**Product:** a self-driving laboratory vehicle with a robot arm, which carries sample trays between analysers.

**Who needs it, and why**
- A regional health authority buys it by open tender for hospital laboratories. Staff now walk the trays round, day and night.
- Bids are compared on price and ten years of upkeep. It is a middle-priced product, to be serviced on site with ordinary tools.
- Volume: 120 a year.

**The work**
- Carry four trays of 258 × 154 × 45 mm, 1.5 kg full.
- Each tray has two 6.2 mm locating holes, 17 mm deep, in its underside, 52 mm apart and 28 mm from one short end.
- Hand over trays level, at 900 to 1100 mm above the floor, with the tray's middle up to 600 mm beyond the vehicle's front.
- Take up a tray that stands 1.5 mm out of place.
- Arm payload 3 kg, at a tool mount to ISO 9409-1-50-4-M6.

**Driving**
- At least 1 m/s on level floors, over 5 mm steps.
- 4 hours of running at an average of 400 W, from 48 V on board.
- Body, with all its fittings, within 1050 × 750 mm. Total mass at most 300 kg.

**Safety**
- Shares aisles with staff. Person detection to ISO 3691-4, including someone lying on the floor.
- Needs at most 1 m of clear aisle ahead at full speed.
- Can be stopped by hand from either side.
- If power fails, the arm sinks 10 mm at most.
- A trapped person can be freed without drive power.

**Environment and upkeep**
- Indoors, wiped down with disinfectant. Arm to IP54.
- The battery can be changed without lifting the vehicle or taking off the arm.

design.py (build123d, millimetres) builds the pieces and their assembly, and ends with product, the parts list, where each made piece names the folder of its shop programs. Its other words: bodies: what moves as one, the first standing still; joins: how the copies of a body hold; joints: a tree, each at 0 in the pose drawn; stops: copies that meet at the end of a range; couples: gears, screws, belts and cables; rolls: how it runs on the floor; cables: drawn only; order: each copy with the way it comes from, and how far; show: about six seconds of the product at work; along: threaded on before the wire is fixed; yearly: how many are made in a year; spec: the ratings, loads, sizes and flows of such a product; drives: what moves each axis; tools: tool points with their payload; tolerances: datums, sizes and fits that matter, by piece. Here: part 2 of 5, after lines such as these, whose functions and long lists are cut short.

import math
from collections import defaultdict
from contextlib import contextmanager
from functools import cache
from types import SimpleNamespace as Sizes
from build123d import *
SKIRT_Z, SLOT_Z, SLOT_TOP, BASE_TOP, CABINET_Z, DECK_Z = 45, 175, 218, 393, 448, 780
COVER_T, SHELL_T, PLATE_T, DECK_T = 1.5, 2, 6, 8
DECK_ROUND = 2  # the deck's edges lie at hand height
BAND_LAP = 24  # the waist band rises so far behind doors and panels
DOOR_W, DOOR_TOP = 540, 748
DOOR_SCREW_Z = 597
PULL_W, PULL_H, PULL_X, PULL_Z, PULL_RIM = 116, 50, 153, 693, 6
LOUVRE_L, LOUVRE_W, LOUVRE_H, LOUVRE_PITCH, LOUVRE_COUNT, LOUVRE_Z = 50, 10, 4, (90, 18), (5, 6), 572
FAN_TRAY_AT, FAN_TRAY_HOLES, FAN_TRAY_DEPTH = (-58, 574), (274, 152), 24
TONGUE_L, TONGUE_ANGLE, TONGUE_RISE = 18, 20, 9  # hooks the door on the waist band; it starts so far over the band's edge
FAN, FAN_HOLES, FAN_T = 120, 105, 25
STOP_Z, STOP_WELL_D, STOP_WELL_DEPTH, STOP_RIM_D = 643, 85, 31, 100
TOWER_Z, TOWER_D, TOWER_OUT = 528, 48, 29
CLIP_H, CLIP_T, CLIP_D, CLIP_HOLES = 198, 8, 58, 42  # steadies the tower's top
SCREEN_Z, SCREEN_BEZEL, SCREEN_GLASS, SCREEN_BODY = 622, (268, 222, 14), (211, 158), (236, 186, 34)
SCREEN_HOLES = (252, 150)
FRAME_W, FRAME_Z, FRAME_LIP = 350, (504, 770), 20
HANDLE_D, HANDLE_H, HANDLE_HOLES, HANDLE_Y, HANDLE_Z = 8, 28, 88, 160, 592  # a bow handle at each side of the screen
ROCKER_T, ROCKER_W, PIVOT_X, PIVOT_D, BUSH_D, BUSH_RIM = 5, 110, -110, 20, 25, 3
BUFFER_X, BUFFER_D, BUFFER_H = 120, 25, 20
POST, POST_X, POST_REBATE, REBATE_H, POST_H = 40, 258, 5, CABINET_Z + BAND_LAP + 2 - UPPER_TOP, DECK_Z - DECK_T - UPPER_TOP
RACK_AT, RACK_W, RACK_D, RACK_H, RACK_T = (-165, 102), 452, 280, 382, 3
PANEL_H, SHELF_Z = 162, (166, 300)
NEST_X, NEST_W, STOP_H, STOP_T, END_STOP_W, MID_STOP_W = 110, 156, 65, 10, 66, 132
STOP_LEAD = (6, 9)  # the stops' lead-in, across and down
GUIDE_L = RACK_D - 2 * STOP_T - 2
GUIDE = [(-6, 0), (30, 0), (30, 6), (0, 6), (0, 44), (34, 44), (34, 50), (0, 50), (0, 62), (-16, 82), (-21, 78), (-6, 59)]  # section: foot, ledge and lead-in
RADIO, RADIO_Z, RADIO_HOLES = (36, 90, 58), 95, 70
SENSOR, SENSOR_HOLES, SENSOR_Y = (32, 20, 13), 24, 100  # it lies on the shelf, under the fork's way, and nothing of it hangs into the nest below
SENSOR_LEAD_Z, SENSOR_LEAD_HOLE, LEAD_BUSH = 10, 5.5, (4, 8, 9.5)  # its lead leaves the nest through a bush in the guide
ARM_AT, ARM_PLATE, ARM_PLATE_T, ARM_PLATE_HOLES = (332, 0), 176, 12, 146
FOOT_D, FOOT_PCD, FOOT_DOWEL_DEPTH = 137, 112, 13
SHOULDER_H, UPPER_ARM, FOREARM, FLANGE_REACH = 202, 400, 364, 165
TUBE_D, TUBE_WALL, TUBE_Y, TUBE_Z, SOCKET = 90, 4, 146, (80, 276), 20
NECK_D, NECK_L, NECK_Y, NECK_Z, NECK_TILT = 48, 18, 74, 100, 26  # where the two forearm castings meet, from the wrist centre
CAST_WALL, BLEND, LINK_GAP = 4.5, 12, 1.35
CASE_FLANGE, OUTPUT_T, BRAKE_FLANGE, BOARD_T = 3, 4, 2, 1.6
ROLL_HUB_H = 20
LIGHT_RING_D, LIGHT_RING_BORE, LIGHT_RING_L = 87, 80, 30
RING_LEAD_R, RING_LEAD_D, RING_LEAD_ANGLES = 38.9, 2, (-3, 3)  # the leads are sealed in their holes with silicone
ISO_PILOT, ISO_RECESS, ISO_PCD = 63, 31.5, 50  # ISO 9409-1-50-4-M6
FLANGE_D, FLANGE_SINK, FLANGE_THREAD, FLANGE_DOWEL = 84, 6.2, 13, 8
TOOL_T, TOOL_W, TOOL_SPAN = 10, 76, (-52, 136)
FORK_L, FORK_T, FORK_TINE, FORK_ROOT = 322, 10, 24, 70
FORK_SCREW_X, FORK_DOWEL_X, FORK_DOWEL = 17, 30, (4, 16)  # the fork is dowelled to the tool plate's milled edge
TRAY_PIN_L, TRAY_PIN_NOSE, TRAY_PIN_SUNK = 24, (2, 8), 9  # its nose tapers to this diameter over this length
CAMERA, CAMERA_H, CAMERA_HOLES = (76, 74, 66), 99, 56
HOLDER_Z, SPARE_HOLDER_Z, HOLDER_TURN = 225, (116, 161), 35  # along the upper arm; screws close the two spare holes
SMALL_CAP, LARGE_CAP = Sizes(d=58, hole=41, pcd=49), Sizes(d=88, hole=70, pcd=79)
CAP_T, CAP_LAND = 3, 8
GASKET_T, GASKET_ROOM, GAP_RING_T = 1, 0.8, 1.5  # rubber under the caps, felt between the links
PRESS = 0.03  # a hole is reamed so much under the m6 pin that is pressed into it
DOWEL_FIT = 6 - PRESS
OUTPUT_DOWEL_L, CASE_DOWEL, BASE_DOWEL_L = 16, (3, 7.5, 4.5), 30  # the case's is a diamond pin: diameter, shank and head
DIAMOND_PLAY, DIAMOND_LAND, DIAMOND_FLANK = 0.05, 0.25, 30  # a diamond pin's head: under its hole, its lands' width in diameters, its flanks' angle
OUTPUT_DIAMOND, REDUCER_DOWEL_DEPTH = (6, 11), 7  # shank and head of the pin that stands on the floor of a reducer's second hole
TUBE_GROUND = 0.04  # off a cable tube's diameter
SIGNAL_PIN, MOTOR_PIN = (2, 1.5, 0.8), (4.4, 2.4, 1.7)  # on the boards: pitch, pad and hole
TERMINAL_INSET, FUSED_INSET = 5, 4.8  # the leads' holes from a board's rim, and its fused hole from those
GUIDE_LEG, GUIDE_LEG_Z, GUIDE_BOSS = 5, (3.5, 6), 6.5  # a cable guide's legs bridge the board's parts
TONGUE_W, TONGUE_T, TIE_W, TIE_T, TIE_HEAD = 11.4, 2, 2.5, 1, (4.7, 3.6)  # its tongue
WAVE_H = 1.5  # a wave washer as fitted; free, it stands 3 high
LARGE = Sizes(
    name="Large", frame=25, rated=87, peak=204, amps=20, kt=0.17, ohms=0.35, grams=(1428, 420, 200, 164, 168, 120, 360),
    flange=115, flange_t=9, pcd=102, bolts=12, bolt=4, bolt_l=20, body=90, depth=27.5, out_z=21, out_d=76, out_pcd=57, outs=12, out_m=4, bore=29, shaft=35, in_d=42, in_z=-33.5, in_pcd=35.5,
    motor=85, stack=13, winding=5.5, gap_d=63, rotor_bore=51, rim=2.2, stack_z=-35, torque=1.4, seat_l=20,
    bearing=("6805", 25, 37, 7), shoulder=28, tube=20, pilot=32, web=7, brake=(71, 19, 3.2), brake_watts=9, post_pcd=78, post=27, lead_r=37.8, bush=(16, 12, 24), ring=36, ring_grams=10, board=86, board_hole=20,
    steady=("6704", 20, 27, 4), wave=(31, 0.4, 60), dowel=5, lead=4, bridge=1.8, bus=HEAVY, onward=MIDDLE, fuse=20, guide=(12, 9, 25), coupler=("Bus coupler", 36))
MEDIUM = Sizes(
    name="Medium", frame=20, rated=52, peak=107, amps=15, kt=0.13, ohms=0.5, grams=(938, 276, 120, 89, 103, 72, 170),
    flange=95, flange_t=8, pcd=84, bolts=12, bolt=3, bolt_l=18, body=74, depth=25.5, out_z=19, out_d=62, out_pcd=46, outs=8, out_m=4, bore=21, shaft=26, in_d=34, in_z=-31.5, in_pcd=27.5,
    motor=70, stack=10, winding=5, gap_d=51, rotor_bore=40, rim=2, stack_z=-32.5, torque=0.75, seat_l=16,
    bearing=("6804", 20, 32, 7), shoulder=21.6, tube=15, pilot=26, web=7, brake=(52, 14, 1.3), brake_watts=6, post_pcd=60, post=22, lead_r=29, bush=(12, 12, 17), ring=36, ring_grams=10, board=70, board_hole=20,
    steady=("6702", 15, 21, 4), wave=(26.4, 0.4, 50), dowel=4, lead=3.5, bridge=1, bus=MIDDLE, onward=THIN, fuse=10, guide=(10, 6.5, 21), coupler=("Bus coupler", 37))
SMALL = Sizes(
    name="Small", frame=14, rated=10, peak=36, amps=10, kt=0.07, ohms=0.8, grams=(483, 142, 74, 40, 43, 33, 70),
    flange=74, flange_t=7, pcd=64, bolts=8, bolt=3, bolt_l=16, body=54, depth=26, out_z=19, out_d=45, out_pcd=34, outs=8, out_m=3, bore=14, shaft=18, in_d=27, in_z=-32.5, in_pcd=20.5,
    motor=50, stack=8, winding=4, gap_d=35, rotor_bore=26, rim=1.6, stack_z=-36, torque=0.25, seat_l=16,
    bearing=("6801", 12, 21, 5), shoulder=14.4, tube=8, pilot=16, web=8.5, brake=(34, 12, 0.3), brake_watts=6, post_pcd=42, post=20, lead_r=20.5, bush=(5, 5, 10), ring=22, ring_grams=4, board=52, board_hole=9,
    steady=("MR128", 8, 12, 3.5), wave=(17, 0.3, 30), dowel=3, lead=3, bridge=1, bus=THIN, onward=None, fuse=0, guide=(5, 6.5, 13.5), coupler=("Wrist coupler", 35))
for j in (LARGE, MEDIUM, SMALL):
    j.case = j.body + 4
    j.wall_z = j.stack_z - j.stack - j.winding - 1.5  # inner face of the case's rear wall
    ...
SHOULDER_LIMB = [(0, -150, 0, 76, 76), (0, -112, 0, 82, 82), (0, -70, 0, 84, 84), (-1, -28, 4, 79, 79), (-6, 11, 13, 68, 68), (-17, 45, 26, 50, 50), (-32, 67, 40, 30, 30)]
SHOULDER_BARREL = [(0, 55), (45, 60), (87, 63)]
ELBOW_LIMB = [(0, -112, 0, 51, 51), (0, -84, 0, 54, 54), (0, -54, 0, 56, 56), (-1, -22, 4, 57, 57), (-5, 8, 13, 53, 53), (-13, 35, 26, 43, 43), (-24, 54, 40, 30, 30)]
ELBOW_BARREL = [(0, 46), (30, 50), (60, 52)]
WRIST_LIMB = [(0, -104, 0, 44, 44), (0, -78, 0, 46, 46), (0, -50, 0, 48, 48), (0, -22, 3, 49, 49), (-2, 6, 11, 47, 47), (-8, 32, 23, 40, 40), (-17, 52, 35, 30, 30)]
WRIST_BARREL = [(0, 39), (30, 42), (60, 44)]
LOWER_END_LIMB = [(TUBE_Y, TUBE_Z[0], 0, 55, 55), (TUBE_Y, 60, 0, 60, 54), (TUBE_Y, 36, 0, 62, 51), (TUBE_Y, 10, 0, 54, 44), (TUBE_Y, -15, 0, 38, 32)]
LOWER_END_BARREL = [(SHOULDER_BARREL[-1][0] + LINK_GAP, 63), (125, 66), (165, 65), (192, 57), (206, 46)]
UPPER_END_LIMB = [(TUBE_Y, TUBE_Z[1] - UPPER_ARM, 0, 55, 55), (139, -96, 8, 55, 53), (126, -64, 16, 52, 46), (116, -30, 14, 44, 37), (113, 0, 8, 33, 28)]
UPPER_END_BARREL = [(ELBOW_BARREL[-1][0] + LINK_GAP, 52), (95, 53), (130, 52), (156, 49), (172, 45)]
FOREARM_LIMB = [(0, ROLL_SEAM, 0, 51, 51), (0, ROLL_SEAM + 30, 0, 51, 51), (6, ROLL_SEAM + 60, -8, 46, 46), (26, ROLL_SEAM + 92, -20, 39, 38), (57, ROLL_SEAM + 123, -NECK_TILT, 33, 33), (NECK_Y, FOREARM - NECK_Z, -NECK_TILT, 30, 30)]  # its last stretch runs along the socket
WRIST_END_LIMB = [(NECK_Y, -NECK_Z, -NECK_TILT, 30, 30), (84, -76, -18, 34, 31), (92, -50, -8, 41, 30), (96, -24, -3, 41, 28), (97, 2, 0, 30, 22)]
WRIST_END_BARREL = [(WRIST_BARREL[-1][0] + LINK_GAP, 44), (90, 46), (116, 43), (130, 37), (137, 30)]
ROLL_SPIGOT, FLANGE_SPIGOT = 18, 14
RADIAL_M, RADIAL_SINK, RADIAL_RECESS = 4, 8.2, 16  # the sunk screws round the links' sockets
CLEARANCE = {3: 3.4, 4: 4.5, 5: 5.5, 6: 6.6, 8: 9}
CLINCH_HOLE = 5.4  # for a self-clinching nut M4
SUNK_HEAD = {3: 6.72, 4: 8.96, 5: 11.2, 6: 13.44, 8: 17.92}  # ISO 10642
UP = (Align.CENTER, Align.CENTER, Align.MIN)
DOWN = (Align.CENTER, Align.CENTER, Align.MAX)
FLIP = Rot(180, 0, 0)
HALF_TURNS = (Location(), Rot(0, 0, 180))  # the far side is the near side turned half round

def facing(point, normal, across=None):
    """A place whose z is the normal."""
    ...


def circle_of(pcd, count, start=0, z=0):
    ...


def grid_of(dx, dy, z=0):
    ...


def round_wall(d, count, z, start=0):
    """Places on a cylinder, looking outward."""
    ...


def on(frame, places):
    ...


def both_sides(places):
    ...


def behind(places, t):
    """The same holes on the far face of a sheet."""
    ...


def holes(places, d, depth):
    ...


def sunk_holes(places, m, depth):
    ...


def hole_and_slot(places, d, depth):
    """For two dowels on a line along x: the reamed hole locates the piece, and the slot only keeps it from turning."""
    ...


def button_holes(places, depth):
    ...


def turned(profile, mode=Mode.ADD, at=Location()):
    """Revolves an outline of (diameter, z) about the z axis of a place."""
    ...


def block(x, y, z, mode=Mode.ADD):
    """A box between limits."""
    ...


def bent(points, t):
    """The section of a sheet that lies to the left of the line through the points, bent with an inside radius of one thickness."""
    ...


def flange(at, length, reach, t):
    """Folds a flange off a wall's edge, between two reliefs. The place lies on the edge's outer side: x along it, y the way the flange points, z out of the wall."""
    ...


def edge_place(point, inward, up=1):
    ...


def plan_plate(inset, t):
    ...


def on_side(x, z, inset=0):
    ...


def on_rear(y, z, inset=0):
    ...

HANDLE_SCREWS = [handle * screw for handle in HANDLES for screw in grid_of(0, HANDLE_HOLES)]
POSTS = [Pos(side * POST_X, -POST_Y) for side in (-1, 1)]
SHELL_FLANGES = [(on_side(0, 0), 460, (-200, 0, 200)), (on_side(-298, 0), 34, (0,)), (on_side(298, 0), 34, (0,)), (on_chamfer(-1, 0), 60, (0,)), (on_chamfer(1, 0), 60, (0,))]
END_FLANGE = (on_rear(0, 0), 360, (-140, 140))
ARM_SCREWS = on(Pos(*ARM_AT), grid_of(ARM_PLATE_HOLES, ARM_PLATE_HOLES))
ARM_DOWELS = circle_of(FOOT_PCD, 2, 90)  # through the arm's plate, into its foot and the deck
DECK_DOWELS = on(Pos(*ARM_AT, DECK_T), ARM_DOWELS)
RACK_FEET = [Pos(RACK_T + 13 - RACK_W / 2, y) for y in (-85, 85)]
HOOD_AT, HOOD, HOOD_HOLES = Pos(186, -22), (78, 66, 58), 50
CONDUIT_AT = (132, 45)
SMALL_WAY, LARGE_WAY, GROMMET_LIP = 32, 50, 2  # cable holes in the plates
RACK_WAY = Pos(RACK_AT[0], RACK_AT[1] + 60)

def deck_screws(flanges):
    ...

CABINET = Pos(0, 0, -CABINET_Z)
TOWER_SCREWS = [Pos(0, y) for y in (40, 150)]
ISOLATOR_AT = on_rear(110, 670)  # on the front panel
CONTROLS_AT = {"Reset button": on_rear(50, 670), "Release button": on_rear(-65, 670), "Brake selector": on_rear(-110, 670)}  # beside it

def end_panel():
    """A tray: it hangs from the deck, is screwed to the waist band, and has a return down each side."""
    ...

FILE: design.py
@cache
def make_rear_panel():
    at = CABINET * on_rear(0, SCREEN_Z)
    with BuildPart() as panel:
        add(end_panel())
        with Locations(at):
            Box(SCREEN_BODY[0] + 2, SCREEN_BODY[1] + 2, SHELL_T, align=DOWN, mode=Mode.SUBTRACT)
        holes(on(at, grid_of(*SCREEN_HOLES)) + on(CABINET, HANDLE_SCREWS), CLEARANCE[4], SHELL_T)
    return panel.part


@cache
def make_front_panel():
    with BuildPart() as panel:
        add(end_panel())
        holes([CABINET * ISOLATOR_AT], 14, SHELL_T)
        holes(on(CABINET * ISOLATOR_AT, grid_of(36, 36)), CLEARANCE[4], SHELL_T)
        button_holes(on(CABINET, CONTROLS_AT.values()), SHELL_T)
    return panel.part


@cache
def make_screen_frame():
    """A tray round the screen, with a hood and two cheeks. The origin is the screen's middle on the rear panel."""
    low, high = (z - SCREEN_Z for z in FRAME_Z)
    with BuildPart() as frame:
        block((-FRAME_W / 2, FRAME_W / 2), (low, high), (0, SHELL_T))
        flange(facing((0, high, 0), (0, 1, 0), (-1, 0, 0)), FRAME_W - 20, FRAME_LIP, SHELL_T)
        for side in (-1, 1):
            flange(facing((side * FRAME_W / 2, (low + high) / 2, 0), (side, 0, 0), (0, side, 0)), high - low - 20, FRAME_LIP - 4, SHELL_T)
        Box(SCREEN_BODY[0] + 2, SCREEN_BODY[1] + 2, SHELL_T, align=UP, mode=Mode.SUBTRACT)
        holes(grid_of(*SCREEN_HOLES, SHELL_T) + on(Pos(0, HANDLE_Z - SCREEN_Z, SHELL_T), grid_of(2 * HANDLE_Y, HANDLE_HOLES)), CLEARANCE[4], SHELL_T)
    return frame.part


DOOR_PLACE = on_side(0, CABINET_Z, SHELL_T)
DOOR_SCREWS = on(Pos(0, DOOR_SCREW_Z - CABINET_Z, COVER_T), grid_of(2 * POST_X, 0))
DOOR_PULLS = on(Pos(0, PULL_Z - CABINET_Z, COVER_T), grid_of(2 * PULL_X, 0))
FAN_TRAY_PLACE = Pos(FAN_TRAY_AT[0], FAN_TRAY_AT[1] - CABINET_Z)
FAN_TRAY_NUTS = behind(grid_of(*FAN_TRAY_HOLES), SHELL_T) + grid_of(FAN_HOLES, FAN_HOLES, SHELL_T - FAN_TRAY_DEPTH)


@cache
def make_door():
    """The origin is the middle of the lower edge, on the inner face."""
    def hood(z):  # a louvre: open at its lower edge, falling to the other three
        low, high = -LOUVRE_W / 2, LOUVRE_W / 2
        side = Face(Wire.make_polygon([(-LOUVRE_L / 2, low, z), (LOUVRE_L / 2, low, z), (LOUVRE_L / 2 - LOUVRE_H, low, z + LOUVRE_H), (LOUVRE_H - LOUVRE_L / 2, low, z + LOUVRE_H)]))
        slope = Face(Wire.make_polygon([(0, low, z), (0, high, z), (0, low, z + LOUVRE_H)]))
        return Solid.extrude(side, (0, LOUVRE_W, 0)) & Solid.extrude(Pos(-LOUVRE_L, 0) * slope, (2 * LOUVRE_L, 0, 0))

    with BuildPart() as door:
        block((-DOOR_W / 2, DOOR_W / 2), (0, DOOR_TOP - CABINET_Z), (0, COVER_T))
        with Locations((0, LOUVRE_Z - CABINET_Z)), GridLocations(*LOUVRE_PITCH, *LOUVRE_COUNT):
            add(hood(COVER_T))
            add(hood(0), mode=Mode.SUBTRACT)
        with Locations(*DOOR_PULLS):
            Box(PULL_W - 2 * PULL_RIM, PULL_H - 2 * PULL_RIM, COVER_T, align=DOWN, mode=Mode.SUBTRACT)
        holes(DOOR_SCREWS + on(FAN_TRAY_PLACE, grid_of(*FAN_TRAY_HOLES, COVER_T)), CLEARANCE[4], COVER_T)
    return door.part


@cache
def make_fan_tray():
    """Holds a filter mat and a fan behind the louvres; its flanges lie at z = 0. The lower one ends in the tongue that hooks behind the waist band."""
    half, face, lean = FAN_TRAY_HOLES[1] / 2 - 11, FAN_TRAY_DEPTH - SHELL_T, math.radians(TONGUE_ANGLE)
    knee = CABINET_Z + BAND_LAP + TONGUE_RISE - FAN_TRAY_AT[1]
    with BuildPart() as tray:
        section = bent([(knee - TONGUE_L * math.cos(lean), face - TONGUE_L * math.sin(lean)), (knee, face), (-half, face), (-half, 0), (half, 0), (half, face), (half + 18, face)], SHELL_T)
        extrude(Pos(0, 0, -FAN_TRAY_DEPTH) * Location(Plane.YZ) * section, FAN_TRAY_HOLES[0] / 2 + 12, both=True)
        holes(FAN_TRAY_NUTS, CLINCH_HOLE, SHELL_T)
        holes([Pos(0, 0, SHELL_T - FAN_TRAY_DEPTH)], 106, SHELL_T)
    return tray.part


@cache
def make_stop_well():
    """Sinks the stop button into the chamfer. Fingers have 20 all round its head, whose crown stands further over the rim than its stroke."""
    inner, floor = STOP_WELL_D - 5, -STOP_WELL_DEPTH
    with BuildPart() as well:
        turned([(inner + 2, 2), (STOP_RIM_D - 2, 2), (STOP_RIM_D, 1), (STOP_RIM_D, 0), (STOP_WELL_D, 0), (STOP_WELL_D, floor - 2), (STOP_WELL_D - 2, floor - 3), (0, floor - 3), (0, floor), (inner, floor), (inner, 1)])
        button_holes([Pos(0, 0, floor)], 3)
    return well.part


@cache
def make_tower_bracket():
    with BuildPart() as bracket:
        extrude(Location(Plane.YZ) * bent([(-SHELL_T, TOWER_OUT + 22), (-SHELL_T, 0), (190, 0)], SHELL_T), 20, both=True)
        holes(on(Pos(0, 0, SHELL_T), TOWER_SCREWS), CLEARANCE[4], SHELL_T)
        foot = facing((0, 0, TOWER_OUT), (0, 1, 0))
        holes(on(foot, grid_of(26, 0)), CLEARANCE[4], SHELL_T)
        holes([foot], 10, SHELL_T)
    return bracket.part


@cache
def make_tower_clip():
    """Lies flat, round the tower's axis; its straight edge bears on the cabinet."""
    with BuildPart() as clip:
        with BuildSketch():
            Circle(CLIP_D / 2)
            Rectangle(CLIP_D, TOWER_OUT, align=(Align.CENTER, Align.MIN))
            Circle(TOWER_D / 2 + 0.3, mode=Mode.SUBTRACT)
        extrude(amount=CLIP_T)
        holes(on(facing((0, TOWER_OUT, CLIP_T / 2), (0, 1, 0)), grid_of(CLIP_HOLES, 0)), 4, 11)
    return clip.part


@cache
def make_deck():
    with BuildPart() as deck:
        plan_plate(0, DECK_T)
        fillet(deck.edges(), DECK_ROUND)
        top = Pos(0, 0, DECK_T)
        sunk_holes(on(top, deck_screws([*SHELL_FLANGES, END_FLANGE])), 4, DECK_T)
        sunk_holes(on(top, both_sides(POSTS)), 8, DECK_T)
        holes(on(top, ARM_SCREWS), CLEARANCE[8], DECK_T)
        hole_and_slot(DECK_DOWELS, 6, DECK_T)
        holes(on(top * Pos(*RACK_AT), both_sides(RACK_FEET)), 5, DECK_T)
        holes(on(top * HOOD_AT, grid_of(0, HOOD_HOLES)), CLEARANCE[4], DECK_T)
        holes(on(top, [Pos(*ARM_AT), RACK_WAY]), LARGE_WAY, DECK_T)
        holes(on(top, [HOOD_AT, Pos(*CONDUIT_AT)]), SMALL_WAY, DECK_T)
    return deck.part


# ---- Tray rack; the origin is the middle of its foot
SHELF_SCREWS = [Pos(x, -17) for x in (-100, 100)]
PANEL_SCREWS = [Pos(side * x, z) for side in (-1, 1) for x, z in ((211, 30), (196, 15), (211, PANEL_H - 30), (196, PANEL_H - 15))]
GUIDES = [Pos(nest * NEST_X, 0) * turn * Pos(-NEST_W / 2, 0) for nest in (-1, 1) for turn in HALF_TURNS]
GUIDE_SCREWS = [Pos(18, y) for y in (-95, 95)]
END_STOPS = both_sides(on(Pos(0, (STOP_T - RACK_D) / 2), grid_of(RACK_W - 2 * RACK_T - END_STOP_W - 6, 0)))
MID_STOPS = both_sides([Pos(0, (STOP_T - RACK_D) / 2)])
STOP_SECTION = [(-STOP_T / 2, 0), (STOP_T / 2, 0), (STOP_T / 2, STOP_H - STOP_LEAD[1]), (STOP_T / 2 - STOP_LEAD[0], STOP_H), (-STOP_T / 2, STOP_H)]
STOP_SCREWS = grid_of(36, 0)
TRAY_SENSORS = [Pos(nest * NEST_X, SENSOR_Y) for nest in (-1, 1)]
SENSOR_SCREWS = [sensor * screw for sensor in TRAY_SENSORS for screw in grid_of(SENSOR_HOLES, 0)]
RACK_WALL = facing((-RACK_W / 2, 0, 0), (-1, 0, 0))
PANEL_HOLES = [facing((s.position.X, end * RACK_D / 2, s.position.Y), (0, end, 0)) for end in (-1, 1) for s in PANEL_SCREWS[:4]]
SHELF_HOLES = both_sides(on(Pos(RACK_T, 0) * RACK_WALL, SHELF_SCREWS))
SHELF_WAY, SHELF_WAY_D = Pos(0, SENSOR_Y), 20


@cache
def make_rack_side():
    x, y = -RACK_W / 2, RACK_D / 2
    with BuildPart() as side:
        block((x, x + RACK_T), (-y, y), (0, RACK_H))
        fillet(side.edges().filter_by(Axis.X).group_by(Axis.Z)[-1], 5)
        flange(edge_place((x, 0, 0), (1, 0, 0), -1), RACK_D - 70, 26, RACK_T)
        for end in (-1, 1):
            flange(facing((x, end * y, PANEL_H / 2 + 1), (0, end, 0), (0, 0, end)), PANEL_H - 10, 38, RACK_T)
        holes(PANEL_HOLES, CLINCH_HOLE, RACK_T)
        holes(on(Pos(0, 0, RACK_T), RACK_FEET), CLEARANCE[5], RACK_T)
        holes([RACK_WALL * Pos(0, z) * s for z in SHELF_Z for s in SHELF_SCREWS] + on(RACK_WALL * Pos(0, RADIO_Z), grid_of(RADIO_HOLES, 0)), CLEARANCE[4], RACK_T)
        holes([RACK_WALL * Pos(0, RADIO_Z)], 14, RACK_T)
    return side.part


@cache
def make_rack_panel():
    with BuildPart() as panel:
        block((-RACK_W / 2, RACK_W / 2), (1, PANEL_H + 3), (0, COVER_T))
        holes(on(Pos(0, 0, COVER_T), PANEL_SCREWS), CLEARANCE[4], COVER_T)
    return panel.part


@cache
def make_shelf():
    half = RACK_W / 2 - RACK_T
    with BuildPart() as shelf:
        block((-half, half), (-RACK_D / 2, RACK_D / 2), (-RACK_T, 0))
        for turn in HALF_TURNS:
            flange(turn * facing((-half, 0, 0), (-1, 0, 0), (0, 1, 0)), RACK_D - 50, 26, RACK_T)
        holes(SHELF_HOLES, CLINCH_HOLE, RACK_T)
        holes([g * s for g in GUIDES for s in GUIDE_SCREWS] + [p * s for p in END_STOPS + MID_STOPS for s in STOP_SCREWS], CLEARANCE[4], RACK_T)
        holes(SENSOR_SCREWS, 3, RACK_T)
        holes([SHELF_WAY], SHELF_WAY_D, RACK_T)
    return shelf.part


@cache
def make_tray_guide():
    with BuildPart() as guide:
        with BuildSketch(Plane.XZ):
            Polygon(*GUIDE, align=None)
        extrude(amount=GUIDE_L / 2, both=True)
        holes(on(FLIP, GUIDE_SCREWS), 4, GUIDE[2][1])
        holes([facing((GUIDE[0][0], side * SENSOR_Y, SENSOR_LEAD_Z), (-1, 0, 0)) for side in (-1, 1)], SENSOR_LEAD_HOLE, -GUIDE[0][0])
    return guide.part


def tray_stop(width):
    with BuildPart() as stop:
        with BuildSketch(Plane.YZ):
            Polygon(*STOP_SECTION, align=None)
        extrude(amount=width / 2, both=True)
        holes(on(FLIP, STOP_SCREWS), 4, 12)
    return stop.part


@cache
def make_end_stop():
    return tray_stop(END_STOP_W)


@cache
def make_middle_stop():
    return tray_stop(MID_STOP_W)


# ---- The arm's castings. A port is a machined end: its place looks out of the casting.
def port(place, rim, land, bores, holes=(), spigot=None, floor=None, plug=None, dowels=None):
    """land: how deep the metal is; bores: (diameter, depth), widest first; holes: (places, diameter, depth); spigot: (diameter, length) turned out of the rim;
    floor: (diameter, depth) of a spot face on the far wall; plug: the land's diameter, where it doesn't fill the section; dowels: reamed holes."""
    return Sizes(place=place, rim=rim, land=land, bores=bores, holes=holes, spigot=spigot, floor=floor, plug=plug or 2 * rim + 24, dowels=dowels)

def row_place(row, way):
    return Location((0, row[0], row[1]), (row[2], 0, 0)) * (FLIP if way < 0 else Location())


def barrel_place(row, way):
    return Location((0, row[0], 0), (-90 * way, 0, 0))


def link_screws(j, z=0):
    """The output's threads, less the two that hold the output flange."""
    return [p for k, p in enumerate(circle_of(j.out_pcd, j.outs, 0, z)) if k % (j.outs // 2)]


def output_dowels(j, z=0, way=1):
    """Two pins through the output flange take the torque from the reducer to the link: a round one, then a diamond pin. way: -1 as the link's hub sees them."""
    return circle_of(j.out_pcd, 2, way * (90 - 180 / j.outs), z)


def case_dowel(j, z=0):
    """One pin through the motor case's flange clocks reducer, case and housing. Its diamond head leaves the centring of the reducer to the case's bore."""
    return circle_of(j.pcd, 1, 180 / j.bolts, z)


def joint_seat(place, rim, j, spigot=0, clock=Location()):
    """Takes a joint's motor case, and the screws through its reducer's flange."""
    land = max(14, spigot + 6)
    return port(place * Pos(0, 0, spigot), rim, land, [(j.case + 0.04, land)], [(circle_of(j.pcd, j.bolts), j.bolt, 11)], spigot and (j.flange, spigot), dowels=(on(clock, case_dowel(j)), CASE_DOWEL[0], 6))


def skirt_bores(j, spigot=0):
    """The recess that hides a reducer's flange and screws, and how deep its seat lies."""
    seat = spigot + CASE_FLANGE - LINK_GAP
    return [(j.flange + 2, seat + j.flange_t + j.bolt + 1), (j.body + 2, seat + j.link_z)], seat


def link_hub(place, rim, j):
    """Goes over a reducer, and is screwed to its output."""
    bores, seat = skirt_bores(j)
    land = seat + j.link_z + j.web
    return port(place, rim, land + 1.5, bores + [(j.pilot + 0.04, land + 1.5)], [(link_screws(j, j.web - land), CLEARANCE[j.out_m], j.web)], dowels=(output_dowels(j, j.web - land, -1), j.dowel, j.web))


def cap_seat(place, rim, cap, floor=None):
    return port(place, rim, CAP_LAND + 1, [(cap.hole, CAP_LAND + 1)], [(circle_of(cap.pcd, 3, 90), 3, CAP_LAND - 1)], floor=floor, plug=cap.d + 8)


def joint_housing(limb, barrel, j, spigot=0):
    """Two crossed joints in one body, with a cap on its back. The deep one is turned half round, so that its lead to the other rises behind that one's board."""
    return Sizes(limb=limb, barrel=barrel, radial=[], ports=[joint_seat(row_place(limb[0], -1), limb[0][3], j, spigot, HALF_TURNS[1]), joint_seat(barrel_place(barrel[-1], 1), barrel[-1][1], j), cap_seat(row_place(limb[-1], 1), limb[-1][3], SMALL_CAP)])


def link_end(limb, barrel, j, cap, neck, radial):
    """A link's end: a hub on a joint's output, a cap over its screws, and a neck."""
    hub = link_hub(barrel_place(barrel[0], -1), barrel[0][1], j)
    depth = barrel[-1][0] - barrel[0][0] - hub.land + 1.5
    return Sizes(limb=limb, barrel=barrel, radial=radial, ports=[hub, cap_seat(barrel_place(barrel[-1], 1), barrel[-1][1], cap, (min(j.out_pcd + 2 * j.out_m + 3, cap.hole), depth)), neck])


def tube_end(limb, barrel, j, way):
    socket = port(row_place(limb[0], way), limb[0][3], SOCKET + 4, [(TUBE_D + 0.4, SOCKET), (TUBE_D - 12, SOCKET + 4)], plug=TUBE_D + 44)
    return link_end(limb, barrel, j, LARGE_CAP, socket, [(on(socket.place, TUBE_SCREWS), 7, "sunk")])


def forearm():
    bores, seat = skirt_bores(MEDIUM, ROLL_SPIGOT)
    land = seat + MEDIUM.link_z + ROLL_HUB_H
    root = port(row_place(FOREARM_LIMB[0], -1), FOREARM_LIMB[0][3], land + 4, [bores[0], (bores[1][0], seat + MEDIUM.out_z + 1), (MEDIUM.out_d + 0.06, land), (MEDIUM.out_d - 18, land + 4)], plug=130)
    neck = port(row_place(FOREARM_LIMB[-1], 1), FOREARM_LIMB[-1][3], NECK_L + 5, [(NECK_D + 0.06, NECK_L + 1), (NECK_D - 12, NECK_L + 5)])
    radial = [(on(root.place * Pos(0, 0, ROLL_HUB_H - land) * FLIP * ROLL_CLOCK, ROLL_SCREWS), 10, "sunk"), (on(neck.place, NECK_SCREWS), 4, "sunk")]
    return Sizes(limb=FOREARM_LIMB, barrel=None, radial=radial, ports=[root, neck])


def wrist_end():
    neck = port(row_place(WRIST_END_LIMB[0], -1) * Pos(0, 0, NECK_L), WRIST_END_LIMB[0][3], NECK_L + 6, [(NECK_D - 14, NECK_L + 6)], spigot=(NECK_D, NECK_L))
    return link_end(WRIST_END_LIMB, WRIST_END_BARREL, SMALL, SMALL_CAP, neck, [(on(row_place(WRIST_END_LIMB[0], 1), NECK_SCREWS), 11, "tapped")])


TUBE_SCREWS = round_wall(TUBE_D + 12, 4, -SOCKET / 2, 45)  # where their heads bear
ROLL_SCREWS = round_wall(MEDIUM.out_d + 18, 4, ROLL_HUB_H / 2, 22.5)
ROLL_CLOCK = Rot(0, 0, -22.5)  # of the roll hub in the forearm
NECK_SCREWS = round_wall(NECK_D + 6, 6, -NECK_L / 2, 150)  # the first is the conduit holder's stud
SHOULDER = joint_housing(SHOULDER_LIMB, SHOULDER_BARREL, LARGE)
ELBOW = joint_housing(ELBOW_LIMB, ELBOW_BARREL, MEDIUM, ROLL_SPIGOT)
WRIST = joint_housing(WRIST_LIMB, WRIST_BARREL, SMALL, FLANGE_SPIGOT)
LOWER_END = tube_end(LOWER_END_LIMB, LOWER_END_BARREL, LARGE, 1)
UPPER_END = tube_end(UPPER_END_LIMB, UPPER_END_BARREL, MEDIUM, -1)
FOREARM_ROOT = forearm()
WRIST_END = wrist_end()
LEAD_HOLES = [Rot(0, 0, angle) * Pos(0, RING_LEAD_R) for angle in RING_LEAD_ANGLES]
RING_LEADS = on(WRIST.ports[0].place * Pos(0, 0, -FLANGE_SPIGOT), LEAD_HOLES)


def limb_solid(rows, wall=0):
    """A loft through ellipses; with a wall, the room inside."""
    sections = []
    for k, (y, z, tilt, rx, ry) in enumerate(rows):
        a, b = rows[max(k - 1, 0)], rows[min(k + 1, len(rows) - 1)]
        turn = math.radians(tilt)
        along = abs((b[1] - a[1]) * math.cos(turn) - (b[0] - a[0]) * math.sin(turn))
        drift = abs((b[0] - a[0]) * math.cos(turn) + (b[1] - a[1]) * math.sin(turn))
        in_x = wall * math.hypot(1, (b[3] - a[3]) / along)
        in_y = max(in_x, wall * math.hypot(1, (abs(b[4] - a[4]) + drift) / along))
        sections.append(Location((0, y, z), (tilt, 0, 0)) * Wire([Edge.make_ellipse(rx - in_x, ry - in_y)]))
    return Solid.make_loft(sections)


def barrel_solid(rows, wall=0):
    """A body of revolution about y; with a wall, the room inside."""
    points = []
    for k, (y, r) in enumerate(rows):
        a, b = rows[max(k - 1, 0)], rows[min(k + 1, len(rows) - 1)]
        points.append(Vector(r - wall * math.hypot(1, (b[1] - a[1]) / (b[0] - a[0])), y + wall * (k == 0), 0))
    ends = [points[-1], Vector(0, points[-1].Y, 0), Vector(0, points[0].Y, 0), points[0]]
    return Solid.revolve(Face(Wire([Edge.make_spline(points), *(Edge.make_line(p, q) for p, q in zip(ends, ends[1:]))])), 360, Axis.Y)


def skin(casting):
    with BuildPart() as outside:
        add(limb_solid(casting.limb))
        if casting.barrel:
            add(barrel_solid(casting.barrel))
            limb, barrel = (outside.faces().filter_by(kind)[0].edges() for kind in (GeomType.BSPLINE, GeomType.REVOLUTION))
            fillet([edge for edge in limb if edge in barrel], BLEND)
    return outside.part


def room(casting):
    with BuildPart() as inside:
        add(limb_solid(casting.limb, CAST_WALL))
        if casting.barrel:
            add(barrel_solid(casting.barrel, CAST_WALL))
        for end in casting.ports:
            holes([end.place * Pos(0, 0, 10)], end.plug, end.land + 10)
    return inside.part


def bore_out(bores, at=Location()):
    """Stepped bores, with a lead-in at each mouth."""
    profile, z = [(0, 1), (bores[0][0] + 1, 1)], 0
    for d, depth in bores:
        profile += [(d + 1, z), (d, z - 0.5), (d, -depth)]
        z = -depth
    turned(profile + [(0, z)], Mode.SUBTRACT, at)


def machined(casting):
    with BuildPart() as piece:
        add(skin(casting))
        add(room(casting), mode=Mode.SUBTRACT)
        for end in casting.ports:
            if end.spigot:
                d, length = end.spigot
                turned([(0, 0), (d - 1, 0), (d, -0.5), (d, -length), (0, -length)], at=end.place)
            bore_out(end.bores[:-1] + [(end.bores[-1][0], end.land + 0.5)], end.place)
            if end.floor:
                holes([end.place * Pos(0, 0, 2 - end.floor[1])], end.floor[0], 2)
            for places, d, depth in filter(None, (*end.holes, end.dowels)):
                holes(on(end.place, places), d, depth)
        for places, depth, kind in casting.radial:
            bore, sink = RADIAL_M if kind == "tapped" else CLEARANCE[RADIAL_M], RADIAL_SINK
            for place in places:
                head = [(0, RADIAL_RECESS), (sink, RADIAL_RECESS), (sink, 0), (bore, 0)] if kind == "sunk" else [(0, 0), (bore, 0)]
                turned(head + [(bore, -depth), (0, -depth)], Mode.SUBTRACT, place)
        if casting is WRIST:
            holes(RING_LEADS, RING_LEAD_D, 7.4)
    return piece.part


@cache
def make_shoulder_housing():
    return machined(SHOULDER)


@cache
def make_elbow_housing():
    return machined(ELBOW)


@cache
def make_wrist_housing():
    return machined(WRIST)


@cache
def make_upper_arm_lower_end():
    return machined(LOWER_END)


@cache
def make_upper_arm_top_end():
    return machined(UPPER_END)


@cache
def make_forearm():
    return machined(FOREARM_ROOT)


@cache
def make_forearm_end():
    return machined(WRIST_END)


HOLDER_HOLES = [round_wall(TUBE_D, 1, z, HOLDER_TURN)[0] for z in (HOLDER_Z, *SPARE_HOLDER_Z)]


@cache
def make_upper_arm_tube():
    with BuildPart() as tube:
        with BuildSketch(Plane.XY.offset(TUBE_Z[0] - SOCKET)):
            Circle(TUBE_D / 2)
            Circle(TUBE_D / 2 - TUBE_WALL, mode=Mode.SUBTRACT)
        extrude(amount=TUBE_Z[1] - TUBE_Z[0] + 2 * SOCKET)
        holes(on(Pos(0, 0, TUBE_Z[0]), TUBE_SCREWS) + on(Pos(0, 0, TUBE_Z[1]) * FLIP, TUBE_SCREWS), RADIAL_M, 14)
        holes(HOLDER_HOLES, 4, 5)
    return tube.part


def cap(size):
    """Its shoulder lands on the casting, and leaves the gasket four fifths of its thickness."""
    top, shoulder = GASKET_ROOM + CAP_T, size.hole + 2.4
    with BuildPart() as lid:
        turned([(0, top), (size.d - 2, top), (size.d, top - 1), (size.d, GASKET_ROOM), (shoulder, GASKET_ROOM), (shoulder, 0), (size.hole - 0.2, 0), (size.hole - 0.2, -1.5), (size.hole - 1.2, -2), (0, -2)])
        sunk_holes(circle_of(size.pcd, 3, 90, top), 3, CAP_T)
    return lid.part


def flat_ring(bore, d, t, screws=()):
    with BuildPart() as ring:
        with BuildSketch():
            Circle(d / 2)
            Circle(bore / 2, mode=Mode.SUBTRACT)
        extrude(amount=t)
        if screws:
            holes(on(Pos(0, 0, t), screws), 3.2, t)
    return ring.part


def gasket(size):
    return flat_ring(size.hole + 2.8, size.d - 0.6, GASKET_T, circle_of(size.pcd, 3, 90))


@cache
def make_small_gasket():
    return gasket(SMALL_CAP)


@cache
def make_large_gasket():
    return gasket(LARGE_CAP)


def gap_ring(j):
    """Oiled felt round the reducer's flange, squeezed by a tenth between the housing and the next link."""
    return flat_ring(j.flange + 0.5, j.flange + 6.5, GAP_RING_T)


@cache
def make_large_gap_ring():
    return gap_ring(LARGE)


@cache
def make_medium_gap_ring():
    return gap_ring(MEDIUM)


@cache
def make_small_gap_ring():
    return gap_ring(SMALL)


@cache
def make_flange_gap_ring():
    return flat_ring(FLANGE_D - 8, FLANGE_D - 1, GAP_RING_T)


@cache
def make_small_cap():
    return cap(SMALL_CAP)


@cache
def make_large_cap():
    return cap(LARGE_CAP)


FOOT_H = SHOULDER_H + SHOULDER_LIMB[0][1] - LINK_GAP - ARM_PLATE_T
FOOT_DOWELS = on(FLIP * Pos(0, 0, FOOT_H), ARM_DOWELS[::-1])  # its round hole lies over the deck's


@cache
def make_arm_foot():
    """The origin lies in the top face."""
    hub = link_hub(Location(), FOOT_D / 2, LARGE)
    with BuildPart() as foot:
        turned([(0, 0), (FOOT_D - 1, 0), (FOOT_D, -0.5), (FOOT_D, 0.5 - FOOT_H), (FOOT_D - 1, -FOOT_H), (0, -FOOT_H)])
        bore_out(hub.bores)
        holes([FLIP * Pos(0, 0, FOOT_H)], LARGE.out_pcd + 14, FOOT_H - hub.land + 1.5)  # for the screws' heads
        holes(*hub.holes[0])
        holes(*hub.dowels)
        hole_and_slot(FOOT_DOWELS, 6, FOOT_DOWEL_DEPTH)
        holes(on(FLIP, circle_of(FOOT_PCD, 4, 45, FOOT_H)), 8, 17)
    return foot.part


@cache
def make_arm_plate():
    with BuildPart() as plate:
        with BuildSketch():
            RectangleRounded(ARM_PLATE, ARM_PLATE, 8)
            Circle(25, mode=Mode.SUBTRACT)
        extrude(amount=ARM_PLATE_T)
        holes(grid_of(ARM_PLATE_HOLES, ARM_PLATE_HOLES, ARM_PLATE_T), CLEARANCE[8], ARM_PLATE_T)
        sunk_holes(on(FLIP, circle_of(FOOT_PCD, 4, 45)), 8, ARM_PLATE_T)
        holes(on(FLIP, ARM_DOWELS), DOWEL_FIT, ARM_PLATE_T)
    return plate.part


@cache
def make_roll_hub():
    """Joins the roll joint's output to the forearm."""
    j = MEDIUM
    with BuildPart() as hub:
        turned([(j.pilot + 1.04, 0), (j.out_d - 1, 0), (j.out_d, 0.5), (j.out_d, ROLL_HUB_H - 1), (j.out_d - 2, ROLL_HUB_H), (j.pilot + 2.04, ROLL_HUB_H), (j.pilot + 0.04, ROLL_HUB_H - 1), (j.pilot + 0.04, 0.5)])
        holes(link_screws(j, ROLL_HUB_H), CLEARANCE[j.out_m], ROLL_HUB_H)
        holes(link_screws(j, ROLL_HUB_H), 2 * j.out_m, ROLL_HUB_H - j.web)
        holes(ROLL_SCREWS, RADIAL_M, 20)
        holes(behind(output_dowels(j), 0), j.dowel, j.web)
    return hub.part


FLANGE_FACE = FLANGE_REACH + WRIST_LIMB[0][1] - FLANGE_SPIGOT - CASE_FLANGE  # from the seat of the last reducer
RING_END = LIGHT_RING_L - FLANGE_SPIGOT - CASE_FLANGE


@cache
def make_light_ring():
    with BuildPart() as ring:
        turned([(SMALL.flange + 1.2, 0), (LIGHT_RING_D - 1, 0), (LIGHT_RING_D, 0.5), (LIGHT_RING_D, LIGHT_RING_L - 2), (LIGHT_RING_D - 4, LIGHT_RING_L), (LIGHT_RING_BORE, LIGHT_RING_L), (LIGHT_RING_BORE, 4), (SMALL.flange + 0.2, 4), (SMALL.flange + 0.2, 0.5)])
        holes(on(Pos(0, 0, 4), LEAD_HOLES), RING_LEAD_D, 4)
    return ring.part


@cache
def make_tool_flange():
    """ISO 9409-1-50-4-M6, in the last joint's frame."""
    j, skirt, face = SMALL, RING_END + LINK_GAP, FLANGE_FACE
    with BuildPart() as piece:
        turned([(j.body + 3, skirt), (FLANGE_D - 1, skirt), (FLANGE_D, skirt + 0.5), (FLANGE_D, face - 12), (FLANGE_D - 10, face - 7), (ISO_PILOT - 0.02, face - 7), (ISO_PILOT - 0.02, face - 0.5), (ISO_PILOT - 1, face), (ISO_RECESS + 1, face), (ISO_RECESS, face - 0.5),
                (ISO_RECESS, face - 6), (j.pilot + 0.04, face - 6), (j.pilot + 0.04, j.link_z + 0.5), (j.pilot + 1.04, j.link_z), (j.body + 2, j.link_z), (j.body + 2, skirt + 0.5)])
        holes(link_screws(j, face), CLEARANCE[j.out_m], face - j.link_z)
        holes(link_screws(j, face), FLANGE_SINK, face - j.link_z - j.web)
        holes(behind(output_dowels(j, j.link_z), 0), j.dowel, j.web)
        holes(circle_of(ISO_PCD, 4, 22.5, face), 6, FLANGE_THREAD)
        holes([Pos(0, 0, face) * TOOL_DOWEL], 6, FLANGE_DOWEL)
    return piece.part


# ---- The tool; z runs along the fork from the flange's face, y is up
TOOL_SCREWS = circle_of(ISO_PCD, 4, 22.5, TOOL_T)
TOOL_DOWEL = Rot(0, 0, 67.5) * Pos(ISO_PCD / 2, 0)
FORK_SEAT = facing((0, TOOL_SPAN[0], TOOL_T / 2), (0, -1, 0))
FORK_SCREWS = [FORK_SEAT * Pos(k * FORK_SCREW_X, 0, FORK_T) for k in (-1, 0, 1)]
FORK_DOWELS = on(FORK_SEAT, grid_of(2 * FORK_DOWEL_X, 0))
FORK_ROOT_DOWELS = [Pos(dowel.position.X, TOOL_T / 2, FORK_T) for dowel in FORK_DOWELS]  # the same, on the fork
CAMERA_SCREWS = on(Pos(0, CAMERA_H, TOOL_T), grid_of(CAMERA_HOLES, CAMERA_HOLES))
RANGE_SCREWS = circle_of(ISO_PCD, 2, 157.5, TOOL_T)


@cache
def make_tool_plate():
    with BuildPart() as plate:
        block((-TOOL_W / 2, TOOL_W / 2), TOOL_SPAN, (0, TOOL_T))
        holes([Pos(0, CAMERA_H, TOOL_T)], 40, TOOL_T)  # the camera looks through
        sunk_holes(TOOL_SCREWS, 6, TOOL_T)
        holes([Pos(0, 0, TOOL_T) * TOOL_DOWEL], DOWEL_FIT, TOOL_T)
        holes(RANGE_SCREWS, 4, TOOL_T)
        sunk_holes(CAMERA_SCREWS, 4, TOOL_T)
        holes([s * Pos(0, 0, -FORK_T) for s in FORK_SCREWS], 5, 14)
        holes(FORK_DOWELS, FORK_DOWEL[0] - PRESS, FORK_DOWEL[1] / 2 + 3)
    return plate.part


@cache
def make_tray_fork():
    """Lies flat: y runs from its root to its tips."""
    half, inner = TOOL_W / 2, TOOL_W / 2 - FORK_TINE
    with BuildPart() as fork:
        with BuildSketch():
            Polygon((-half, -6), (half, -6), (half, FORK_L - 20), (half - 6, FORK_L), (6 - half, FORK_L), (-half, FORK_L - 20), align=None)
            with Locations((0, FORK_L)):
                SlotOverall(2 * (FORK_L - FORK_ROOT), 2 * inner, rotation=90, mode=Mode.SUBTRACT)
        extrude(amount=FORK_T)
        holes([Pos(s.position.X, TOOL_T / 2, FORK_T) for s in FORK_SCREWS], CLEARANCE[5], FORK_T)
        hole_and_slot(FORK_ROOT_DOWELS, FORK_DOWEL[0], FORK_T)
        holes(FORK_PINS, DOWEL_FIT, FORK_T)
    return fork.part


FORK_PINS = [Pos(side * (TOOL_W - FORK_TINE) / 2, y, FORK_T) for side, y in ((-1, FORK_L - 30), (1, FORK_L - 30))]  # they locate the tray


# ---- A joint's own pieces
def lead_way(j, z):
    return Rot(0, 0, 60) * Pos(j.lead_r, 0, z)


def motor_case(j):
    """The rear bearing slides in its plain bore."""
    spigot, stator, seat = j.case - 0.08, j.motor + 0.06, j.bearing[2] + 0.03
    foot, shoulder = j.stack_z - j.stack, j.motor - 2 * j.rim + 1
    with BuildPart() as case:
        turned([(j.body + 1, 0), (j.flange, 0), (j.flange, -CASE_FLANGE), (spigot, -CASE_FLANGE), (spigot, -CASE_FLANGE - 26), (j.case - 0.6, -CASE_FLANGE - 27), (j.case - 0.6, j.rear_z + 1), (j.case - 2.6, j.rear_z),
                (seat + 0.6, j.rear_z), (seat, j.rear_z + 0.3), (seat, j.wall_z - 0.4), (seat + 0.8, j.wall_z), (shoulder, j.wall_z), (shoulder, foot), (stator, foot), (stator, -j.depth - 1.5), (stator + 1, -j.depth - 1),
                (j.body + 0.02, -j.depth - 1), (j.body + 0.02, -0.5)])
        holes(circle_of(j.pcd, j.bolts), CLEARANCE[j.bolt], CASE_FLANGE)
        holes(circle_of(j.post_pcd, 3, 0, j.wall_z), 3, j.wall_z - j.rear_z)
        holes(case_dowel(j), CASE_DOWEL[0] - PRESS, CASE_FLANGE)
        holes([lead_way(j, j.wall_z)], j.lead + 1.2, j.wall_z - j.rear_z)
    return case.part


def rotor_shaft(j):
    mouth, rotor, bore, journal = -j.depth - 2.5, j.stack_z + 2, j.tube + 1.5, j.bearing[1]
    collar, seat, end = max(j.rotor_bore, j.in_d) + 4, j.rotor_bore - 0.04, j.seat_z
    mouth, steady = max(mouth, rotor + 2), j.steady[2] + 0.03
    with BuildPart() as shaft:
        turned([(j.in_d + 0.82, mouth), (collar, mouth), (collar, rotor), (seat, rotor), (seat, end + 0.5), (seat - 1, end), (j.shoulder, end), (j.shoulder, j.wall_z), (journal + 0.01, j.wall_z), (journal + 0.01, j.rear_z + 1),
                (journal - 0.04, j.rear_z + 0.5), (journal - 0.04, j.ring_z + 0.3), (journal - 0.6, j.ring_z), (bore, j.ring_z), (bore, j.steady_z - 0.5), (j.steady[2] - 1.6, j.steady_z - 0.5), (j.steady[2] - 1.6, j.steady_z),
                (steady, j.steady_z), (steady, j.in_z - 0.4), (steady + 0.8, j.in_z), (j.in_d + 0.02, j.in_z), (j.in_d + 0.02, mouth - 0.4)])
        holes(circle_of(j.in_pcd, 6, 0, j.in_z), 3.2, j.in_z - end)
        for side in (-1, 1):  # the flats that turn the brake's disc
            block((-journal, journal), (side * (j.flats - 0.04) / 2, side * journal), (j.ring_z, j.flats_z), Mode.SUBTRACT)
    return shaft.part


def output_flange(j):
    """Carries the cable tube, and centres the next link."""
    top = j.link_z + 6
    with BuildPart() as disc:
        turned([(j.shaft + 3, j.out_z), (j.out_d - 1.2, j.out_z), (j.out_d - 0.2, j.out_z + 0.5), (j.out_d - 0.2, j.link_z - 0.5), (j.out_d - 1.2, j.link_z), (j.pilot, j.link_z), (j.pilot, top - 0.5), (j.pilot - 1, top),
                (j.tube + 1, top), (j.tube, top - 0.5), (j.tube, j.out_z + 1.6), (j.shaft + 3, j.out_z + 1.6)])
        holes(link_screws(j, j.link_z), CLEARANCE[j.out_m], OUTPUT_T)
        sunk_holes(circle_of(j.out_pcd, 2, 0, j.link_z), j.out_m, OUTPUT_T)
        pressed, diamond = output_dowels(j, j.link_z)
        holes([pressed], j.dowel - PRESS, OUTPUT_T)
        holes([diamond], j.dowel, OUTPUT_T)
    return disc.part


def cable_tube(j):
    """Ground true. It turns with the output flange and runs in a bearing in the rotor shaft; the liner's flange sets its depth."""
    with BuildPart() as tube:
        with BuildSketch(Plane.XY.offset(j.ring_z - 4)):
            Circle((j.tube - TUBE_GROUND) / 2)
            Circle(j.tube / 2 - 1, mode=Mode.SUBTRACT)
        extrude(amount=j.link_z + 6 - j.ring_z + 4)
    return tube.part


def bus_terminals(j):
    """Where two leads are soldered into the board: the one down the cable tube, whose holes lie along the rim, and the one to the housing's other joint, along a radius.
    x points from a lead's signal holes to its plus core."""
    r = j.board / 2 - TERMINAL_INSET
    return [Pos(-r, 0, BOARD_T) * Rot(0, 0, -90), Pos(0, r - j.spread, BOARD_T) * Rot(0, 0, 90)]


def fused_hole(j):
    """At the first terminal: it takes the plus core of a thinner lead."""
    return Pos(j.spread, FUSED_INSET)


def driver_board(j):
    """The bare board; its parts stand on top, away from the motor."""
    with BuildPart() as board:
        Cylinder(j.board / 2, BOARD_T, align=UP)
        holes([Pos(0, 0, BOARD_T)], j.board_hole, BOARD_T)
        holes(circle_of(j.post_pcd, 3, 0, BOARD_T), 3.2, BOARD_T)
        holes([terminal * hole for terminal in bus_terminals(j) for hole in grid_of(2 * j.spread, 0)], j.bus.hole, BOARD_T)
        if j.onward:
            holes([bus_terminals(j)[0] * fused_hole(j)], j.onward.hole, BOARD_T)
        holes([MOTOR_PADS[j.board] * Pos(0, k * j.bridge * MOTOR_PIN[0], BOARD_T) for k in (-1, 0, 1)], MOTOR_PIN[2], BOARD_T)
    return board.part


def tie_place(j):
    return Pos(TIE_W - j.guide[2], 0, j.saddle)


def cable_guide(j):
    """Stands on the board's three screws, and lines its hole. The lead comes out over its flare and is tied to its tongue, so it twists only in the tube."""
    (bore, flare, reach), (low, high), posts = j.guide, GUIDE_LEG_Z, circle_of(j.post_pcd, 3)
    rim = bore / 2 + flare
    with BuildPart() as guide:
        turned([(0, -BOARD_T), (j.board_hole - 1, -BOARD_T), (j.board_hole - 0.4, 0.3 - BOARD_T), (j.board_hole - 0.4, low), (2 * rim, low), (2 * rim, j.saddle), (0, j.saddle)])
        with BuildSketch(Plane.XY.offset(low)), PolarLocations(j.post_pcd / 4, 3):
            Rectangle(j.post_pcd / 2, GUIDE_LEG)
        extrude(amount=high - low)
        with Locations(*posts):
            Cylinder(GUIDE_BOSS / 2, high, align=UP)
        with BuildSketch(Plane.XY.offset(j.saddle)):
            Rectangle(reach, TONGUE_W + 1.8, align=(Align.MAX, Align.CENTER))
            with Locations(*grid_of(0, TONGUE_W + 2)), Locations((tie_place(j).position.X, 0)):  # the tie lies in two notches
                Rectangle(TIE_W + 0.4, 2, mode=Mode.SUBTRACT)
        extrude(amount=-TONGUE_T)
        with BuildSketch(Plane.XZ):
            with Locations((0, j.saddle)):
                Rectangle(rim, j.saddle + BOARD_T, align=(Align.MIN, Align.MAX))
            with Locations((rim, j.saddle - flare)):
                Circle(flare, mode=Mode.SUBTRACT)
                Rectangle(flare, flare, align=(Align.MAX, Align.MAX), mode=Mode.SUBTRACT)
        revolve(axis=Axis.Z, mode=Mode.SUBTRACT)
        holes(on(Pos(0, 0, high), posts), CLEARANCE[3], high)
    return guide.part


@cache
def make_large_motor_case():
    return motor_case(LARGE)


@cache
def make_large_rotor_shaft():
    return rotor_shaft(LARGE)


@cache
def make_large_output_flange():
    return output_flange(LARGE)


@cache
def make_large_cable_tube():
    return cable_tube(LARGE)


@cache
def make_medium_motor_case():
    return motor_case(MEDIUM)


@cache
def make_medium_rotor_shaft():
    return rotor_shaft(MEDIUM)


@cache
def make_medium_output_flange():
    return output_flange(MEDIUM)


@cache
def make_medium_cable_tube():
    return cable_tube(MEDIUM)


@cache
def make_small_motor_case():
    return motor_case(SMALL)


@cache
def make_small_rotor_shaft():
    return rotor_shaft(SMALL)


@cache
def make_small_output_flange():
    return output_flange(SMALL)


@cache
def make_small_cable_tube():
    return cable_tube(SMALL)


@cache
def make_large_driver_board():
    return driver_board(LARGE)


@cache
def make_medium_driver_board():
    return driver_board(MEDIUM)


@cache
def make_small_driver_board():
    return driver_board(SMALL)


@cache
def make_large_cable_guide():
    return cable_guide(LARGE)


@cache
def make_medium_cable_guide():
    return cable_guide(MEDIUM)


@cache
def make_small_cable_guide():
    return cable_guide(SMALL)


# ---- Standard parts
SOCKET_HEAD = {3: (5.5, 2.5), 4: (7, 3), 5: (8.5, 4), 6: (10, 5), 8: (13, 6)}  # ISO 4762: head, key
BUTTON_HEAD = {3: (5.7, 1.65, 2), 4: (7.6, 2.2, 2.5), 5: (9.5, 2.75, 3), 6: (10.5, 3.3, 4), 8: (14, 4.4, 5)}  # ISO 7380: head, height, key


@cache
def make_screw(standard, m, length):
    shank = [(0, -length), (0.8 * m, -length), (m, 0.1 * m - length)]
    with BuildPart() as screw:
        if standard == "ISO4762":
            (d, key), top = SOCKET_HEAD[m], m
            turned(shank + [(m, 0), (d, 0), (d, 0.9 * m), (d - 0.2 * m, m), (0, m)])
        elif standard == "ISO7380":
            d, top, key = BUTTON_HEAD[m]
            turned(shank + [(m, 0), (d, 0), (d, 0.15 * top), (0.85 * d, 0.55 * top), (0.55 * d, top), (0, top)])
        else:
            d, top, key = SUNK_HEAD[m], 0, BUTTON_HEAD[m][2]
            turned(shank + [(m, (m - d) / 2), (d, 0), (0, 0)])
        with BuildSketch(Plane.XY.offset(top)):
            RegularPolygon(key / 2, 6, major_radius=False)
        extrude(amount=-0.4 * m, mode=Mode.SUBTRACT)
    return screw.part


@cache
def make_set_screw(m, length):
    with BuildPart() as screw:
        turned([(0, -length), (0.78 * m, -length), (m, 0.12 * m - length), (m, 0), (0, 0)])
        with BuildSketch():
            RegularPolygon(m / 4, 6, major_radius=False)
        extrude(amount=-0.6 * m, mode=Mode.SUBTRACT)
    return screw.part


@cache
def make_ring(bore, d, high, edge=0.3):
    with BuildPart() as ring:
        turned([(bore, 0), (d, 0), (d, high), (bore, high)])
        chamfer(ring.edges().filter_by(GeomType.CIRCLE), edge)
    return ring.part


@cache
def make_dowel(d, length):
    with BuildPart() as pin:
        turned([(0, 0), (d - 0.8, 0), (d, 0.4), (d, length - 0.4), (d - 0.8, length), (0, length)])
    return pin.part


@cache
def make_diamond_pin(d, shank, head):
    """Its head bears on two lands, toward +y and -y, and is relieved along x."""
    across, top, slope = d - DIAMOND_PLAY, shank + head, math.tan(math.radians(DIAMOND_FLANK))
    tip = (math.sqrt(across ** 2 - (DIAMOND_LAND * d) ** 2) + DIAMOND_LAND * d / slope) / 2  # where two flanks would meet
    with BuildPart() as pin:
        turned([(0, 0), (d - 0.8, 0), (d, 0.4), (d, shank), (across, shank), (across, top - 0.4), (across - 0.8, top), (0, top)])
        with BuildSketch(Plane.XY.offset(shank)):
            Circle(d)
            Polygon((tip * slope, 0), (0, tip), (-tip * slope, 0), (0, -tip), align=None, mode=Mode.SUBTRACT)
        extrude(amount=head, mode=Mode.SUBTRACT)
    return pin.part

@cache
def make_tray_pin():
    tip, taper = TRAY_PIN_NOSE
    with BuildPart() as pin:
        turned([(0, 0), (5, 0), (6, 1), (6, TRAY_PIN_L - taper), (tip, TRAY_PIN_L), (0, TRAY_PIN_L)])
    return pin.part


@cache
def make_wave_washer(bore, d, t):
    def wave(radius):
        turns, half = [math.radians(10 * k) for k in range(36)], (WAVE_H - t) / 2
        return Edge.make_spline([(radius * math.cos(a), radius * math.sin(a), half + half * math.cos(3 * a)) for a in turns], periodic=True)

    with BuildPart() as washer:
        extrude(Face.make_surface_from_curves(wave(bore / 2), wave(d / 2)), amount=t, dir=(0, 0, 1))
    return washer.part


@cache
def make_standoff(length):
    with BuildPart() as standoff:
        with BuildSketch():
            RegularPolygon(2.75, 6, major_radius=False)
        extrude(amount=length)
        Cylinder(1.5, 6, align=DOWN)
        holes([Pos(0, 0, length)], 3, 6)
    return standoff.part


@cache
def make_bush():
    with BuildPart() as bush:
        turned([(PIVOT_D, BUSH_RIM), (BUSH_D + 6, BUSH_RIM), (BUSH_D + 6, 0), (BUSH_D + 0.04, 0), (BUSH_D + 0.04, -12), (BUSH_D - 1, -13), (PIVOT_D, -13)])  # r7, in an H7 hole
    return bush.part


@cache
def make_clinch_nut():
    with BuildPart() as nut:
        turned([(4, 2), (7.9, 2), (7.9, 0), (CLINCH_HOLE, 0), (CLINCH_HOLE, -0.9), (4, -0.9)])
    return nut.part


@cache
def make_buffer():
    with BuildPart() as buffer:
        Cylinder(BUFFER_D / 2, BUFFER_H, align=UP)
        Cylinder(3, PLATE_T, align=DOWN)
    return buffer.part


# ---- Bought units of the joints
JOINTS = {j.name: j for j in (LARGE, MEDIUM, SMALL)}


@cache
def make_reducer_housing(size):
    j = JOINTS[size]
    with BuildPart() as housing:
        turned([(j.shaft + 0.9, -j.depth), (j.body - 1.6, -j.depth), (j.body, 0.8 - j.depth), (j.body, 0), (j.flange, 0), (j.flange, j.flange_t), (j.body, j.flange_t), (j.body, j.out_z - 1.8), (j.body - 1.6, j.out_z - 1),
                (j.out_d + 0.9, j.out_z - 1), (j.out_d + 0.9, 2), (j.shaft + 0.9, 2)])
        holes(circle_of(j.pcd, j.bolts, 0, j.flange_t), j.bolt + 0.5, j.flange_t)
        holes(case_dowel(j, j.flange_t), CASE_DOWEL[0], j.flange_t)
    return housing.part


@cache
def make_reducer_output(size):
    j = JOINTS[size]
    with BuildPart() as output:
        turned([(j.shaft + 0.9, 2.3), (j.out_d, 2.3), (j.out_d, j.out_z - 0.5), (j.out_d - 1, j.out_z), (j.shaft + 5, j.out_z), (j.shaft + 5, j.out_z - 1), (j.shaft + 0.9, j.out_z - 1)])  # the step seats the shaft seal
        holes(circle_of(j.out_pcd, j.outs, 0, j.out_z), j.out_m, 1.5 * j.out_m)
        holes(output_dowels(j, j.out_z), j.dowel, REDUCER_DOWEL_DEPTH)
    return output.part


@cache
def make_reducer_input(size):
    j = JOINTS[size]
    with BuildPart() as shaft:
        turned([(j.bore, j.in_z), (j.in_d - 0.6, j.in_z), (j.in_d, j.in_z + 0.3), (j.in_d, -j.depth - 0.4), (j.shaft, -j.depth - 0.4), (j.shaft, j.out_z + 1), (j.bore, j.out_z + 1)])
        holes(on(FLIP, circle_of(j.in_pcd, 6, 0, -j.in_z)), 3, 4.5)
    return shaft.part


@cache
def make_stator_stack(size):
    j = JOINTS[size]
    with BuildPart() as stack:
        turned([(j.gap_d, 0), (j.motor, 0), (j.motor, 0.3 - j.stack), (j.motor - 0.6, -j.stack), (j.gap_d, -j.stack)])
        with PolarLocations(j.gap_d / 2, 18):  # slot mouths
            Box(2.4, 1.2, j.stack, align=DOWN, mode=Mode.SUBTRACT)
    return stack.part


@cache
def make_stator_windings(size):
    j = JOINTS[size]
    outer, inner, edge = j.motor - 2 * j.rim, j.gap_d + 2.6, 0.3 * j.winding
    with BuildPart() as windings:
        for z, way in ((0, 1), (-j.stack, -1)):
            end = z + way * j.winding
            turned([(inner, z), (outer, z), (outer, end - way * edge), (outer - 2 * edge, end), (inner + 2 * edge, end), (inner, end - way * edge)])
    return windings.part


@cache
def make_rotor_magnets(size):
    j = JOINTS[size]
    outer = j.gap_d - 1.2
    with BuildPart() as rotor:
        turned([(j.rotor_bore, 1.7), (j.rotor_bore + 0.6, 2), (outer, 2), (outer, -j.stack - 2), (j.rotor_bore, -j.stack - 2)])
        with Locations((0, 0, 2)), PolarLocations(outer / 2, 20):  # between the magnets
            Box((outer - j.rotor_bore) / 2, 0.5, j.stack + 4, align=DOWN, mode=Mode.SUBTRACT)
    return rotor.part
